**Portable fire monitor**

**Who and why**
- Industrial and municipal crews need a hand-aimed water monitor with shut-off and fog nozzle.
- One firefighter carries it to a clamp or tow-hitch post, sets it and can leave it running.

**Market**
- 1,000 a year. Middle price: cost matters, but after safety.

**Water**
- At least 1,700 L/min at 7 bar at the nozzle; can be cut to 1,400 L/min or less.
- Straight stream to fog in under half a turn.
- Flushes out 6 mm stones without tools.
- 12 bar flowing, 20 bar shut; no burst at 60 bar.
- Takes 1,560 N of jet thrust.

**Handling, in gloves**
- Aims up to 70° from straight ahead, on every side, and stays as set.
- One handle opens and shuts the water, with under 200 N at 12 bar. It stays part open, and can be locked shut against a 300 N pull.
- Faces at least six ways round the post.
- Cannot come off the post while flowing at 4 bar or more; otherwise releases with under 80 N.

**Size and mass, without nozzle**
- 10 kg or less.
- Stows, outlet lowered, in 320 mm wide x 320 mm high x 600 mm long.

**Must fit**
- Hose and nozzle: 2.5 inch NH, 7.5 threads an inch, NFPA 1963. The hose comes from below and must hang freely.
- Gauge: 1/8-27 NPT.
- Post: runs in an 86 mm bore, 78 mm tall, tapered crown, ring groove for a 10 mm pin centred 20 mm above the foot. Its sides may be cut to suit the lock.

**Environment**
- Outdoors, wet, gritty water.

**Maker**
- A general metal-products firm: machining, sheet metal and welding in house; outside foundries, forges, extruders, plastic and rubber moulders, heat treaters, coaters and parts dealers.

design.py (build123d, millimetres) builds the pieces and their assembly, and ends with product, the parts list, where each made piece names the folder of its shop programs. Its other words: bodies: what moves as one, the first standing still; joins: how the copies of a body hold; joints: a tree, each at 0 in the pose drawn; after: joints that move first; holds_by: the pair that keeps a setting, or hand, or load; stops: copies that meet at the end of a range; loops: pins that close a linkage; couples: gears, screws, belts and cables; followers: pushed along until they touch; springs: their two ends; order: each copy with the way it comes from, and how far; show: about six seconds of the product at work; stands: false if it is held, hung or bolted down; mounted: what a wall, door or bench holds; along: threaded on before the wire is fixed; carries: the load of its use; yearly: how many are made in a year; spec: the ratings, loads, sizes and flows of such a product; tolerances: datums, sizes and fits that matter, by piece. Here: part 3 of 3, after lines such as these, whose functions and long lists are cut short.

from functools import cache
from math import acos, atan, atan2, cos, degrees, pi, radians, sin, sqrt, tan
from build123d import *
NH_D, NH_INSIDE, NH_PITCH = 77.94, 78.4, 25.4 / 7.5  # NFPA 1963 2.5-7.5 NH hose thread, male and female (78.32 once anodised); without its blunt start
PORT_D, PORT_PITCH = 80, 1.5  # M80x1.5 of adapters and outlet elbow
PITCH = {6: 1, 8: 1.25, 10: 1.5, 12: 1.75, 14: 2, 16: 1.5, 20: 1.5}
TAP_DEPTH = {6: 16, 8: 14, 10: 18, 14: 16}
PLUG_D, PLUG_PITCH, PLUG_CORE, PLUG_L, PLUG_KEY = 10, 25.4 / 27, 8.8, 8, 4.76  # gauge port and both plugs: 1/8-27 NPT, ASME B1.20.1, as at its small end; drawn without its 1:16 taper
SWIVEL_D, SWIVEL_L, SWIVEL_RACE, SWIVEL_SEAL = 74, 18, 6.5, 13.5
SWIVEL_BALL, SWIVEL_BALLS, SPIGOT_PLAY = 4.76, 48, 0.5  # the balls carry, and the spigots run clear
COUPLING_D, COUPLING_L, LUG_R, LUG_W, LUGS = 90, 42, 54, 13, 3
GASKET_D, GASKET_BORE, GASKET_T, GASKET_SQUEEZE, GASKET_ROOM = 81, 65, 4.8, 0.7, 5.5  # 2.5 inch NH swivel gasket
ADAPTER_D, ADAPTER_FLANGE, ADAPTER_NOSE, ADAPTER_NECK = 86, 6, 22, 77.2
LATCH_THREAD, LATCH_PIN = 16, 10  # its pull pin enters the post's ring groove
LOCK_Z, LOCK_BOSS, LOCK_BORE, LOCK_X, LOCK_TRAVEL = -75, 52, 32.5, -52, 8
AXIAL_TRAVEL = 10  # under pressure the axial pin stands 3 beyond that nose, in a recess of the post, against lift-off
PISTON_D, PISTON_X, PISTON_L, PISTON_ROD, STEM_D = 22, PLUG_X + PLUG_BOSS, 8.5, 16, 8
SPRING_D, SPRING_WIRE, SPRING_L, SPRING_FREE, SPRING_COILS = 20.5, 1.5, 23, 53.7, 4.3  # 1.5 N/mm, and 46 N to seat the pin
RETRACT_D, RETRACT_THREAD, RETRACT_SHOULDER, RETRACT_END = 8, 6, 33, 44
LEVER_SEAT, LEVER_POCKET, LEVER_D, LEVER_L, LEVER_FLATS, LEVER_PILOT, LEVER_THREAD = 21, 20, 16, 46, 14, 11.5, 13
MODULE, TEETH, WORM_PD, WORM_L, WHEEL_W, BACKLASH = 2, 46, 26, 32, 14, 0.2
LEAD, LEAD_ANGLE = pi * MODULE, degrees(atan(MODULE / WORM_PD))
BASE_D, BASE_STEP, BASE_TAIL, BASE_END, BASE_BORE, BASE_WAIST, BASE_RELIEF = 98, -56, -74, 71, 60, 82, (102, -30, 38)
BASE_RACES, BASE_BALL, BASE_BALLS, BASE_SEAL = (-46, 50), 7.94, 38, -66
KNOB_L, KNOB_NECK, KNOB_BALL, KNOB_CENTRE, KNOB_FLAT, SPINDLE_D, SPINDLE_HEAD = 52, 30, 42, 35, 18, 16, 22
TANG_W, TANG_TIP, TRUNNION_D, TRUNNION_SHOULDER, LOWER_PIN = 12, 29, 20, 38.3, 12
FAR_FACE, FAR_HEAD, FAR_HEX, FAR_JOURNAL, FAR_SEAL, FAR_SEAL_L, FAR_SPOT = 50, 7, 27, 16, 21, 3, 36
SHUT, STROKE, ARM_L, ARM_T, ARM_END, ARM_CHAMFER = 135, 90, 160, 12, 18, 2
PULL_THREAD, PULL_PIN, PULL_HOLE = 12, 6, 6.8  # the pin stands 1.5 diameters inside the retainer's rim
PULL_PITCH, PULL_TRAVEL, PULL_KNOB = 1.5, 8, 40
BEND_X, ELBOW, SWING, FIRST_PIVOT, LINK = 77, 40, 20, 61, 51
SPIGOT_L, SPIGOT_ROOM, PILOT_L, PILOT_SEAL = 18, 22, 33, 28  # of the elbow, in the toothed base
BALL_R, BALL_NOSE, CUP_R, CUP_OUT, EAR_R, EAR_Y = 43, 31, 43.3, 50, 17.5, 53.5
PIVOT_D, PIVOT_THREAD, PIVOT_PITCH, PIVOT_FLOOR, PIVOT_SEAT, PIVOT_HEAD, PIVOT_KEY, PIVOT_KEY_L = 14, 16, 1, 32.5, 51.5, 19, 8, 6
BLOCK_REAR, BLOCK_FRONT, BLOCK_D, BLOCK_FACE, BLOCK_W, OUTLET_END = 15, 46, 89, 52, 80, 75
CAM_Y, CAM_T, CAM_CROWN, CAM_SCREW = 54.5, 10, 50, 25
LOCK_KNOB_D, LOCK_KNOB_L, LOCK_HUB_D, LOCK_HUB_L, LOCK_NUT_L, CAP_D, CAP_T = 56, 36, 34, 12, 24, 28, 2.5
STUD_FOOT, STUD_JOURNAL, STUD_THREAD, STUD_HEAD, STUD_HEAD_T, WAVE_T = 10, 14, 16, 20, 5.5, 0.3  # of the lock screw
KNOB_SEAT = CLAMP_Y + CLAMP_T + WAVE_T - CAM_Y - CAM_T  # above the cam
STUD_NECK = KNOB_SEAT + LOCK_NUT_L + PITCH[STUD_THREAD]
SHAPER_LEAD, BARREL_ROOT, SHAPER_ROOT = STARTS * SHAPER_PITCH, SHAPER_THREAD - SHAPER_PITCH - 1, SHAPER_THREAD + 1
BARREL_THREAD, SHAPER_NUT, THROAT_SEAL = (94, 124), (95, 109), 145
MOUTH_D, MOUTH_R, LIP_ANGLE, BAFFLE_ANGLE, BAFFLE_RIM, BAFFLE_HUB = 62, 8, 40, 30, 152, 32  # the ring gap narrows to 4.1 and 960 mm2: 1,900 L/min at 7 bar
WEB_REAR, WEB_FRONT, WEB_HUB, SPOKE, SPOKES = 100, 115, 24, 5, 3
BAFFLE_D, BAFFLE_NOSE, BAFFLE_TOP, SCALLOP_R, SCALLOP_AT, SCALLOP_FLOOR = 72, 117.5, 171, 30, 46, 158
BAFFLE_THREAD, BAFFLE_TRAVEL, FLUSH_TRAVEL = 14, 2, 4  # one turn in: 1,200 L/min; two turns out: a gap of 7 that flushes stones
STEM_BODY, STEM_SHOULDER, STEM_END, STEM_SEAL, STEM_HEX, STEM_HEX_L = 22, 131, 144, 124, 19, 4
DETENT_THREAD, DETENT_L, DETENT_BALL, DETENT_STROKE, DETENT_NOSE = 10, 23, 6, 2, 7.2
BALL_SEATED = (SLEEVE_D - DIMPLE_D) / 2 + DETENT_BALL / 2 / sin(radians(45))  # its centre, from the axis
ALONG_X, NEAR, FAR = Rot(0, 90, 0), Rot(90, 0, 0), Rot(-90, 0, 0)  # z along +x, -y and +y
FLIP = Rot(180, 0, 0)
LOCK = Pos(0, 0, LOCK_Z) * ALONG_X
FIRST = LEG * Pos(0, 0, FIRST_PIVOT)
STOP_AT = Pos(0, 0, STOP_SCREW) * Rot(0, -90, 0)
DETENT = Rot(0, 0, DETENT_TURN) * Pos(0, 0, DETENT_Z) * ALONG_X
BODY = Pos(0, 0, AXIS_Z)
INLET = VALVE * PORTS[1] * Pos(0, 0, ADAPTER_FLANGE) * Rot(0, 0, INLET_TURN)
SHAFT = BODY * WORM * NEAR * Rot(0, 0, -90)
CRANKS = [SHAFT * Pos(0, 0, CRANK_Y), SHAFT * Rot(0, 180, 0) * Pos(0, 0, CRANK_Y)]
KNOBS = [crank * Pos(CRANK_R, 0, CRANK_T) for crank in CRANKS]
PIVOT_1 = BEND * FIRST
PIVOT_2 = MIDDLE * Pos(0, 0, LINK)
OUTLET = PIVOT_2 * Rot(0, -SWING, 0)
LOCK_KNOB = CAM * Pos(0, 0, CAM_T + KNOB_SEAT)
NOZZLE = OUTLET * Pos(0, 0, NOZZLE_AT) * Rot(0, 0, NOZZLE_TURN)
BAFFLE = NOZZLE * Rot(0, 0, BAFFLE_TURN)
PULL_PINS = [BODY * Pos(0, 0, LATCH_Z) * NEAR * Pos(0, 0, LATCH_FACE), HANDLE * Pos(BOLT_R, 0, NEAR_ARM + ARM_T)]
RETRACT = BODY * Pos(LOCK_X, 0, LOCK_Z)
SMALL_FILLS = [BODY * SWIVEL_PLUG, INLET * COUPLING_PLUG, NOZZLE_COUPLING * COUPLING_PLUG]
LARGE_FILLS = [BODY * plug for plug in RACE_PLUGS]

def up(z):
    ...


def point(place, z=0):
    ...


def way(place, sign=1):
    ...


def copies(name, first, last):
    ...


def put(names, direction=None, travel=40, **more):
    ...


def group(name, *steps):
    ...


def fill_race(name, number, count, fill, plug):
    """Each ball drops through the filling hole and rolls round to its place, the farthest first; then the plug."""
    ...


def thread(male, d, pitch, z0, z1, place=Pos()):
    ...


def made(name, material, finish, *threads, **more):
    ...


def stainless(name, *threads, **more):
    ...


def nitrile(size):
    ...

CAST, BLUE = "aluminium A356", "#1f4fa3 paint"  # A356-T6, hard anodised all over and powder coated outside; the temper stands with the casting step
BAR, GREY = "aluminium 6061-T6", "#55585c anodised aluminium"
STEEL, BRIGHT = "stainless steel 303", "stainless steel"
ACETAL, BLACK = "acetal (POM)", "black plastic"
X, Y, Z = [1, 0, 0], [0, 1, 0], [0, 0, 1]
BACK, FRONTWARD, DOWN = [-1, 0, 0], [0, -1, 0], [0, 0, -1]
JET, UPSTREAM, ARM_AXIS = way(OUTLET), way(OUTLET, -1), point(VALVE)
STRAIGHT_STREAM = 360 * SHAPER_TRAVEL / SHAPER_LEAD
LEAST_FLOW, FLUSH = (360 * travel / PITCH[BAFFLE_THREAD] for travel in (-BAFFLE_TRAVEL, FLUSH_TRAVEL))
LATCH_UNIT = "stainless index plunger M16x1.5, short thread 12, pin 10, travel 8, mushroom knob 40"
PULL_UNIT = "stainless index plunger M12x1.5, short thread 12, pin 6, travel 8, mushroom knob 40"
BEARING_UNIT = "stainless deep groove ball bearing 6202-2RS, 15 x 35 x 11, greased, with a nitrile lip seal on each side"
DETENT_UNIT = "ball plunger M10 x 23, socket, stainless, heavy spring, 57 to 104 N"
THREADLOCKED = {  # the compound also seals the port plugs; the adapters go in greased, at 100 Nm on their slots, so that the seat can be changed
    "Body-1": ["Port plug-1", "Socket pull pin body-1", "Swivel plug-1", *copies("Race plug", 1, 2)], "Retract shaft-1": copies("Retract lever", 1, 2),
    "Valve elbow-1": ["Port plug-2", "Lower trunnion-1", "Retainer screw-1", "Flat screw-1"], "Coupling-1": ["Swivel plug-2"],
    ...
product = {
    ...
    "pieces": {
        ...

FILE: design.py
        **made("Outlet elbow", CAST, BLUE, thread(True, PORT_D, PORT_PITCH, BASE_END - BEND_X - SPIGOT_L, BASE_END - BEND_X - 3, ALONG_X),
               *[thread(False, PIVOT_THREAD, PIVOT_PITCH, CUP_R, PIVOT_SEAT, FIRST * side) for side in (NEAR, FAR)]),
        **made("Middle segment", CAST, BLUE, *[thread(False, PIVOT_THREAD, PIVOT_PITCH, CUP_R, PIVOT_SEAT, up(LINK) * side) for side in (NEAR, FAR)]),
        **made("Outlet segment", CAST, BLUE, thread(True, NH_D, NH_PITCH, BLOCK_FRONT + 8, OUTLET_END)),
        **made("Adapter", BAR, GREY, thread(True, PORT_D, PORT_PITCH, -ADAPTER_NOSE, -4)),

        **made("Coupling", BAR, GREY, thread(False, NH_INSIDE, NH_PITCH, SWIVEL_L + GASKET_ROOM, COUPLING_L)),
        **made("Half-ball", BAR, GREY),
        **made("Valve seat", "PTFE", "white plastic"),
        **made("Thrust washer", ACETAL, "white plastic"),
        **made("Drive trunnion", STEEL, BRIGHT),
        **made("Lower trunnion", STEEL, BRIGHT, thread(True, TRUNNION_D, PITCH[20], TRUNNION_SHOULDER - FAR_FACE, -FAR_SEAL_L)),
        **made("Retainer", BAR, GREY),
        **made("Drive arm", BAR, GREY),
        **made("Floating arm", BAR, GREY),
        **made("Grip", BAR, GREY),
        **made("Grip bushing", ACETAL, BLACK),
        **made("Rotation pin", STEEL, "dark grey ptfe"),  # dry film, so that one lever slides it without cocking
        **made("Axial pin", STEEL, BRIGHT),
        **made("Lock spring", "stainless steel 304", BRIGHT),
        **made("Indicator plug", BAR, GREY),
        **made("Retract shaft", STEEL, BRIGHT, *[thread(True, RETRACT_THREAD, PITCH[6], RETRACT_SHOULDER + 2, RETRACT_END, end) for end in (Pos(), FLIP)]),
        **made("Retract lever", STEEL, BRIGHT, thread(False, RETRACT_THREAD, PITCH[6], LEVER_PILOT, LEVER_PILOT + LEVER_THREAD)),
        **made("Toothed base", BAR, GREY, thread(False, PORT_D, PORT_PITCH, BASE_END - SPIGOT_L, BASE_END)),
        **made("Worm", STEEL, BRIGHT),
        **made("Drive shaft", STEEL, BRIGHT),
        **made("Worm spacer", STEEL, BRIGHT),
        **made("Shaft sleeve", BAR, GREY),
        **made("Crank", BAR, GREY),
        **made("Crank knob", ACETAL, BLACK),
        **made("Knob spindle", BAR, GREY),
        **made("Pivot trunnion", STEEL, BRIGHT, thread(True, PIVOT_THREAD, PIVOT_PITCH, BALL_R - PIVOT_SEAT, -1.6)),
        **made("Cam", "stainless steel 420", BRIGHT, thread(False, STUD_FOOT, PITCH[STUD_FOOT], 0, CAM_T)),  # hardened right through and tempered low, to 50 HRC: soft 420 rusts
        **made("Follower", BAR, GREY),
        **made("Cam pad", ACETAL, "white plastic"),
        **made("Clamp lever", "stainless steel 420", BRIGHT),  # hardened and tempered low, to 50 HRC
        **made("Lock screw", STEEL, BRIGHT, thread(True, STUD_FOOT, PITCH[STUD_FOOT], -CAM_T, -2.4), thread(True, STUD_THREAD, PITCH[STUD_THREAD], KNOB_SEAT + 2.5, STUD_NECK - 3)),
        **made("Lock knob", BAR, GREY, thread(False, STUD_THREAD, PITCH[STUD_THREAD], 0, LOCK_NUT_L)),
        **made("Knob cap", BAR, GREY),
        **made("Straightener", "PA6-GF30", BLACK),
        **made("Nozzle barrel", BAR, GREY, thread(False, 12, PITCH[12], WEB_REAR, WEB_FRONT)),
        **made("Shaper", BAR, GREY),
        **made("Bumper", "rubber EPDM", "black rubber"),
        **made("Ribbed ring", "PA6-GF30", BLACK),
        **made("Baffle", BAR, GREY, thread(False, BAFFLE_THREAD, PITCH[BAFFLE_THREAD], STEM_SHOULDER + BAFFLE_TRAVEL, STEM_SHOULDER + BAFFLE_TRAVEL + TAP_DEPTH[BAFFLE_THREAD])),
        **made("Baffle stem", STEEL, BRIGHT, thread(True, 12, PITCH[12], WEB_REAR, WEB_FRONT - 3), thread(True, BAFFLE_THREAD, PITCH[BAFFLE_THREAD], STEM_SHOULDER + 3, STEM_END)),
        **made("Detent sleeve", "stainless steel 420", BRIGHT),  # hardened and tempered low, to 50 HRC
        "Detent body": stainless(DETENT_UNIT, thread(True, DETENT_THREAD, PITCH[DETENT_THREAD], 0, DETENT_L), grams=10.8),
        "Detent ball": stainless(DETENT_UNIT, material="hardened stainless steel 420", grams=0.9),
        "Socket pull pin body": stainless(LATCH_UNIT, thread(True, LATCH_THREAD, PULL_PITCH, 0, -ARM_T), grams=24),
        "Socket pull pin": stainless(LATCH_UNIT, grams=60),
        "Pull pin body": stainless(PULL_UNIT, thread(True, PULL_THREAD, PULL_PITCH, 0, -ARM_T), grams=23),
        "Pull pin": stainless(PULL_UNIT, grams=49),
        "Bearing inner ring": stainless(BEARING_UNIT, material="hardened stainless steel 440C", grams=12),
        "Bearing outer ring": stainless(BEARING_UNIT, material="hardened stainless steel 440C", grams=33),
        "Port plug": stainless("taper pipe plug 1/8-27 NPT, 3/16 hexagon socket, stainless", thread(True, PLUG_D, PLUG_PITCH, 0, -PLUG_L), grams=4),
        "Circlip": stainless("bore circlip DIN 472 35 x 1.5, groove 37 x 1.6", material="stainless spring steel 301", grams=3.3),
        "Disc spring": stainless("disc spring DIN 2093 B, 40 x 20.4 x 1.5, 2410 N, stainless", material="stainless spring steel 301", grams=11),
        "Shim": stainless("shim ring 20 x 28 x 0.5, DIN 988, stainless", grams=1.2),
        "Wave washer": stainless("wave spring washer 16.5 x 24 x 0.3, 1.5 high when free, 90 N when flat, stainless", material="stainless spring steel 301", grams=0.6),
        "Key": stainless("parallel key DIN6885 A 4 x 4 x 20, stainless", grams=2.4),
        "Gasket": {"bought": "2.5 inch NH swivel gasket 81 x 65 x 4.8", "material": "rubber EPDM", "finish": "black rubber", "grams": 11},
        "Arm bush": {"bought": "flanged plain bush 16 x 18 x 12, flange 24, plastic", "material": "filled pa6 with solid lubricant", "finish": "dark grey plastic", "grams": 1.2},
        "Shaft bush": {"bought": "flanged plain bush 18 x 20 x 17, flange 26, plastic", "material": "filled pa6 with solid lubricant", "finish": "dark grey plastic", "grams": 1.8},
        "Plastic ball": {"bought": f"polyamide-imide bearing ball {BASE_BALL}", "material": "polyamide-imide", "finish": "brown plastic", "grams": 0.37},
        **{name: stainless(size) for name, size in {
            "Stop dowel": "ISO2338 8x24", "Washer": "ISO7089 M10",
            "Retainer screw": "ISO7380 M6x25", "Flat screw": "ISO10642 M6x25", "Hub screw": "ISO7380 M10x20", "Arm screw": "ISO7380 M10x16",
            "Grip screw": "ISO7380 M10x40", "Crank screw": "ISO7380 M6x12", "Spindle screw": "ISO7380 M10x35", "Cam screw": "ISO7380 M8x20",
            "Elbow dowel": "ISO2338 6x12", "Baffle screw": "ISO4762 M6x30", "Shaper screw": "ISO4026 M8x12", "Swivel plug": "ISO4026 M6x5", "Race plug": "ISO4026 M10x8",
            "Swivel ball": f"BALL {SWIVEL_BALL}", "Race ball": f"BALL {BASE_BALL}"}.items()},
        **{f"{name} O-ring": nitrile(size) for name, size in {
            "Port": "77x2.5", "Swivel": "70x2.5", "Ball": "82x3.5", "Trunnion": "16x2.5", "Lower": "17.5x2", "Pin": "32.1x1.6", "Piston": "19.1x1.6",
            "Wiper": "94.5x2", "Baffle": "17.5x2.5", "Plug": "29x2", "Stem": "7.5x2", "Shaper": "77.5x2.5"}.items()},
    },
    "bodies": {
        "body": ["Body-1"],
        "latch pin": ["Socket pull pin-1"],
        "rotation pin": ["Rotation pin-1", "Retract shaft-1", *copies("Retract lever", 1, 2)],
        "axial pin": ["Axial pin-1", "Piston O-ring-1"],
        "valve": ["Valve elbow-1", "Port plug-2", *copies("Adapter", 1, 2), *copies("Port O-ring", 1, 2), "Swivel O-ring-1", "Valve seat-1", *copies("Thrust washer", 1, 2), "Shim-1",
                  "Lower trunnion-1", "Lower O-ring-1", "Stop dowel-1", "Disc spring-1", "Retainer-1", "Retainer screw-1", "Flat screw-1", "Washer-1", "Arm screw-1"],
        "coupling": ["Coupling-1", "Gasket-1", "Swivel plug-2", *copies("Swivel ball", SWIVEL_BALLS + 1, 2 * SWIVEL_BALLS)],
        "handle": ["Drive trunnion-1", "Trunnion O-ring-1", "Half-ball-1", "Drive arm-1", "Floating arm-1", "Arm bush-1", "Hub screw-1", "Grip-1",
                   *copies("Grip bushing", 1, 2), *copies("Grip screw", 1, 2), "Pull pin body-1"],
        "handle pin": ["Pull pin-1"],
        "cranks": ["Drive shaft-1", "Worm-1", "Key-1", "Worm spacer-1", "Shaft sleeve-1", "Bearing inner ring-1", *copies("Crank", 1, 2), *copies("Crank screw", 1, 4),
                   *copies("Knob spindle", 1, 2), *copies("Washer", 2, 3), *copies("Spindle screw", 1, 2)],
        "near knob": ["Crank knob-1"],
        "far knob": ["Crank knob-2"],
        "elbow": ["Toothed base-1", *copies("Swivel O-ring", 2, 3), "Wiper O-ring-1", "Outlet elbow-1", "Elbow dowel-1", "Ball O-ring-1", *copies("Pivot trunnion", 1, 2),
                  "Cam-1", *copies("Cam screw", 1, 2), "Lock screw-1", "Wave washer-1"],
        "lock knob": ["Lock knob-1", "Knob cap-1"],
        "middle": ["Middle segment-1", "Ball O-ring-2", *copies("Pivot trunnion", 3, 4)],
        "outlet": ["Outlet segment-1", "Follower-1", *copies("Cam screw", 3, 4), *copies("Cam pad", 1, 2), "Clamp lever-1", "Straightener-1", "Coupling-2", "Gasket-2",
                   "Swivel plug-3", *copies("Swivel ball", 2 * SWIVEL_BALLS + 1, 3 * SWIVEL_BALLS), "Nozzle barrel-1", "Shaper O-ring-1",
                   "Baffle stem-1", "Baffle O-ring-1", "Detent sleeve-1", "Baffle screw-1"],
        "shaper": ["Shaper-1", "Bumper-1", "Ribbed ring-1", "Shaper screw-1"],
        "baffle": ["Baffle-1", "Detent body-1"],
        "detent ball": ["Detent ball-1"],
    },
    "joins": [["Valve seat-1", "Adapter-1", "snap"], ["Stop dowel-1", "Valve elbow-1", "press"], ["Arm bush-1", "Floating arm-1", "press"],
              ["Shaft bush-1", "Body-1", "press"], ["Bearing inner ring-1", "Drive shaft-1", "press"], ["Knob cap-1", "Lock knob-1", "glue"],
              ["Cam pad-1", "Outlet segment-1", "press"], ["Cam pad-2", "Outlet segment-1", "press"], ["Straightener-1", "Outlet segment-1", "press"],
              ["Circlip-1", "Body-1", "snap"], ["Circlip-2", "Body-1", "snap"], ["Bumper-1", "Shaper-1", "overmould"], ["Elbow dowel-1", "Toothed base-1", "press"],
              *[[copy, nut, "glue"] for nut, screwed in THREADLOCKED.items() for copy in screwed]],
    "joints": [
        {"name": "latch", "type": "slide", "on": "body", "moves": "latch pin", "at": point(PULL_PINS[0]), "axis": FRONTWARD, "range": [0, PULL_TRAVEL]},
        {"name": "release", "type": "slide", "on": "body", "moves": "rotation pin", "at": point(RETRACT), "axis": BACK, "range": [0, LOCK_TRAVEL]},
        {"name": "interlock", "type": "slide", "on": "body", "moves": "axial pin", "at": point(RETRACT), "axis": X, "range": [0, AXIAL_TRAVEL], "holds_by": "load"},
        {"name": "swivel", "type": "hinge", "on": "body", "moves": "valve", "at": point(SMALL_FILLS[0]), "axis": X, "holds_by": ["Swivel O-ring-1", "Body-1"]},
        {"name": "hose", "type": "hinge", "on": "valve", "moves": "coupling", "at": point(INLET, SWIVEL_RACE), "axis": Z},
        {"name": "valve", "type": "hinge", "on": "valve", "moves": "handle", "at": ARM_AXIS, "axis": FRONTWARD, "range": [0, STROKE],
         "after": {"unlock": PULL_TRAVEL}, "holds_by": ["Thrust washer-2", "Drive trunnion-1"]},
        {"name": "unlock", "type": "slide", "on": "handle", "moves": "handle pin", "at": point(PULL_PINS[1]), "axis": FRONTWARD, "range": [0, PULL_TRAVEL]},
        {"name": "crank", "type": "hinge", "on": "body", "moves": "cranks", "at": point(SHAFT), "axis": FRONTWARD},
        {"name": "near knob", "type": "hinge", "on": "cranks", "moves": "near knob", "at": point(KNOBS[0], KNOB_L / 2), "axis": Y},
        {"name": "far knob", "type": "hinge", "on": "cranks", "moves": "far knob", "at": point(KNOBS[1], KNOB_L / 2), "axis": Y},
        {"name": "roll", "type": "hinge", "on": "body", "moves": "elbow", "at": point(BODY), "axis": X, "holds_by": ["Worm-1", "Toothed base-1"]},
        {"name": "lock", "type": "screw", "on": "elbow", "moves": "lock knob", "at": point(LOCK_KNOB), "axis": FRONTWARD, "pitch": PITCH[STUD_THREAD], "range": [0, 360]},
        {"name": "sweep", "type": "hinge", "on": "elbow", "moves": "middle", "at": point(PIVOT_1), "axis": Y, "range": [0, 2 * SWING],
         "after": {"lock": 180}, "holds_by": ["Clamp lever-1", "Cam-1"]},
        {"name": "tip", "type": "hinge", "on": "middle", "moves": "outlet", "at": point(PIVOT_2), "axis": Y},
        {"name": "pattern", "type": "screw", "on": "outlet", "moves": "shaper", "at": point(NOZZLE, SHAPER_NUT[0]), "axis": JET, "pitch": SHAPER_LEAD,
         "range": [0, STRAIGHT_STREAM], "holds_by": ["Shaper O-ring-1", "Shaper-1"]},
        {"name": "flow", "type": "screw", "on": "outlet", "moves": "baffle", "at": point(NOZZLE, STEM_END), "axis": JET, "pitch": PITCH[BAFFLE_THREAD],
         "range": [LEAST_FLOW, FLUSH], "holds_by": ["Detent ball-1", "Detent sleeve-1"]},
        {"name": "detent", "type": "slide", "on": "baffle", "moves": "detent ball", "at": point(BAFFLE * DETENT, BALL_SEATED), "axis": way(BAFFLE * DETENT),
         "range": [DETENT_NOSE + DETENT_BALL / 2 - BALL_SEATED - out for out in (DETENT_STROKE, 0)]},
    ],
    "stops": [{"joint": "valve", "at": end, "between": ["Drive trunnion-1", "Stop dowel-1"]} for end in (0, STROKE)]
    + [{"joint": "sweep", "at": end, "between": ["Middle segment-1", other]} for end in (0, 2 * SWING) for other in ("Outlet elbow-1", "Outlet segment-1")]
    + [{"joint": "release", "at": end, "between": ["Retract shaft-1", "Body-1"]} for end in (0, LOCK_TRAVEL)]
    + [{"joint": joint, "at": end, "between": pair} for joint, end, *pair in (
        ("lock", 360, "Lock knob-1", "Lock screw-1"), ("pattern", 0, "Shaper-1", "Nozzle barrel-1"), ("pattern", STRAIGHT_STREAM, "Shaper screw-1", "Nozzle barrel-1"),
        ("flow", FLUSH, "Baffle-1", "Detent sleeve-1"), ("flow", LEAST_FLOW, "Baffle-1", "Baffle stem-1"))],
    "loops": [{"between": ["outlet", "elbow"], "type": "slot", "at": point(LOCK_KNOB), "axis": Y, "along": JET}],
    "couples": [{"follows": "roll", "drive": "crank", "ratio": -1 / TEETH, "between": ["Toothed base-1", "Worm-1"]}],
    "followers": [{"joint": "detent", "between": ["Detent ball-1", "Detent sleeve-1"], "toward": -1}],
    "springs": [{"copy": "Lock spring-1", "from": ["axial pin", point(BODY * LOCK, PISTON_X + PISTON_L)], "to": ["rotation pin", point(BODY * LOCK, PISTON_X + PISTON_L + SPRING_L)]}],
    "order": [
        put("Body-1"),
        # Mount lock
        group("lock pins", put("Axial pin-1"), put("Piston O-ring-1", X), put("Lock spring-1", X), put("Rotation pin-1", X, 50)),
        put("Pin O-ring-1", BACK), put("@lock pins", BACK, 80),
        group("plug", put("Indicator plug-1"), put("Plug O-ring-1", BACK), put("Stem O-ring-1", X)), put("@plug", BACK), put("Circlip-1", BACK),
        put("Retract shaft-1", FRONTWARD, 90), put("Retract lever-1", FRONTWARD), put("Retract lever-2", Y),
        put("Port plug-1", DOWN), put("Socket pull pin body-1, Socket pull pin-1", FRONTWARD),
        # Rotating waterway and worm drive
        group("base", put("Toothed base-1"), put("Swivel O-ring-2", BACK), put("Wiper O-ring-1", X),
              group("bend", put("Outlet elbow-1"), put("Swivel O-ring-3", BACK), put("Ball O-ring-1", way(PIVOT_1))), put("@bend", X), put("Elbow dowel-1", Y)), put("@base", X, 150),
        *fill_race("Race ball", 0, BASE_BALLS, LARGE_FILLS[0], "Race plug-1"), *fill_race("Plastic ball", 0, BASE_BALLS, LARGE_FILLS[1], "Race plug-2"),
        put("Shaft bush-1", Y),
        group("worm", put("Drive shaft-1"), put("Bearing inner ring-1, Bearing outer ring-1", Y, 140), put("Worm spacer-1", Y, 130), put("Key-1", DOWN), put("Worm-1", Y, 100)),
        put("@worm", FRONTWARD, 140, lead=LEAD, at=point(SHAFT)), put("Circlip-2", FRONTWARD), put("Shaft sleeve-1", Y, 70),
        *[step for k, out, back in ((1, FRONTWARD, Y), (2, Y, FRONTWARD)) for step in (
            group(f"crank {k}", put(f"Knob spindle-{k}"), put(f"Crank knob-{k}", back, 60), put(f"Crank-{k}", back), put(f"Washer-{k + 1}", back), put(f"Spindle screw-{k}", back)),
            put(f"@crank {k}", out))],
        *[put(f"Crank screw-{k + 1}", way(CRANKS[k // 2] * (NEAR, FAR)[k % 2]), 20) for k in range(4)],

        # Valve
        group("valve", put("Valve elbow-1"), put("Port plug-2", BACK), put("Stop dowel-1", FRONTWARD), put("Thrust washer-1", FRONTWARD), put("Half-ball-1", X, 90),
              group("lower", put("Lower trunnion-1"), put("Lower O-ring-1", FRONTWARD)), put("@lower", Y),
              group("drive", put("Drive trunnion-1"), put("Trunnion O-ring-1", Y)), put("@drive", FRONTWARD, 60),
              put("Thrust washer-2", FRONTWARD), put("Shim-1", FRONTWARD), put("Disc spring-1", FRONTWARD), put("Retainer-1", FRONTWARD), put("Retainer screw-1, Flat screw-1", FRONTWARD),
              group("outlet port", put("Adapter-1"), put("Valve seat-1", BACK), put("Port O-ring-1", BACK), put("Swivel O-ring-1", X)), put("@outlet port", X),
              group("inlet port", put("Adapter-2"), put("Port O-ring-2", Z)), put("@inlet port", DOWN),
              put("Coupling-1", DOWN), *fill_race("Swivel ball", 1, SWIVEL_BALLS, SMALL_FILLS[1], "Swivel plug-2"), put("Gasket-1", DOWN),
              put("Drive arm-1", FRONTWARD), put("Hub screw-1", FRONTWARD), put("Pull pin body-1, Pull pin-1", FRONTWARD),
              put("Grip bushing-1", Y), put("Grip-1", Y), put("Grip screw-1", FRONTWARD, 50), put("Grip bushing-2", Y),
              group("far arm", put("Floating arm-1"), put("Arm bush-1", FRONTWARD)), put("@far arm", Y), put("Washer-1", Y), put("Arm screw-1, Grip screw-2", Y, 50)),
        put("@valve", BACK), *fill_race("Swivel ball", 0, SWIVEL_BALLS, SMALL_FILLS[0], "Swivel plug-1"),
        # Double ball swivel
        put("Middle segment-1", way(PIVOT_1), 60), put("Pivot trunnion-1", FRONTWARD), put("Pivot trunnion-2", Y), put("Ball O-ring-2", way(PIVOT_2)),
        put("Outlet segment-1", way(PIVOT_2), 60), put("Pivot trunnion-3", FRONTWARD), put("Pivot trunnion-4", Y), put("Straightener-1", JET),
        put("Cam pad-1, Cam pad-2", FRONTWARD), put("Cam-1", FRONTWARD), put("Cam screw-1, Cam screw-2", FRONTWARD),
        put("Clamp lever-1", FRONTWARD), put("Follower-1", FRONTWARD), put("Cam screw-3, Cam screw-4", FRONTWARD),
        put("Wave washer-1", FRONTWARD), group("lock knob", put("Lock knob-1"), put("Lock screw-1", FRONTWARD, 60)), put("@lock knob", FRONTWARD), put("Knob cap-1", FRONTWARD),
        group("nozzle", put("Nozzle barrel-1"), put("Shaper O-ring-1", JET), put("Coupling-2", UPSTREAM),
              *fill_race("Swivel ball", 2, SWIVEL_BALLS, SMALL_FILLS[2], "Swivel plug-3"), put("Gasket-2", UPSTREAM),
              group("stem", put("Baffle stem-1"), put("Baffle O-ring-1", JET)), put("@stem", JET, 50), put("Baffle-1", JET),
              put("Detent sleeve-1", JET), put("Detent body-1, Detent ball-1", way(BAFFLE * DETENT)), put("Baffle screw-1", JET),
              group("shaper", put("Shaper-1"), put("Bumper-1", JET, 100), put("Ribbed ring-1", UPSTREAM)), put("@shaper", JET, 130, lead=SHAPER_LEAD, at=point(NOZZLE)),
              put("Shaper screw-1", way(NOZZLE * STOP_AT))),
        put("@nozzle", JET),
    ],
    "show": [{"move": {"lock": 180, "unlock": PULL_TRAVEL}, "seconds": 0.6}, {"move": {"sweep": 26}, "seconds": 1.2}, {"move": {"lock": 0}, "seconds": 0.4},
             {"move": {"valve": STROKE, "interlock": AXIAL_TRAVEL}, "seconds": 1.2}, {"move": {"crank": 1440}, "seconds": 2, "steady": True},
             {"move": {"pattern": STRAIGHT_STREAM}, "seconds": 1}],
    "carries": [{"on": ["Outlet segment-1"], "newtons": 1560, "way": UPSTREAM}],
    "tolerances": {"together": [["Toothed base", "Outlet elbow"]]},
    "spec": {
        "use": "outdoor, wet",
        "mates": [["Coupling-1", "2.5-7.5 NH"], ["Valve elbow-1", "1/8 NPT"]],
        "loads": [{"in": copy, "bar": 20} for copy in ("Valve elbow-1", "Body-1", "Outlet elbow-1", "Middle segment-1", "Outlet segment-1")] + [{"joint": "valve", "newtons": 300}],
        "work": [{"drive": "valve", "by": "arm", "out": "valve", "travel": STROKE}],
        # Up to the straightener the bore is 57, and a lens 45 wide where a ball joint is bent right over; the nozzle's ring gap is 4
        "flows": [{"of": "water", "bar": 12, "in": point(INLET, SWIVEL_L - 4), "out": out, "open": {"unlock": PULL_TRAVEL, "valve": STROKE}, "shut": {"valve": 0}, "bore": bore}
                  for out, bore in ((point(OUTLET, 20), 45), (point(NOZZLE * Pos(BAFFLE_D / 2, 0, 0), BAFFLE_RIM - 2.5), 4))],
    },
}
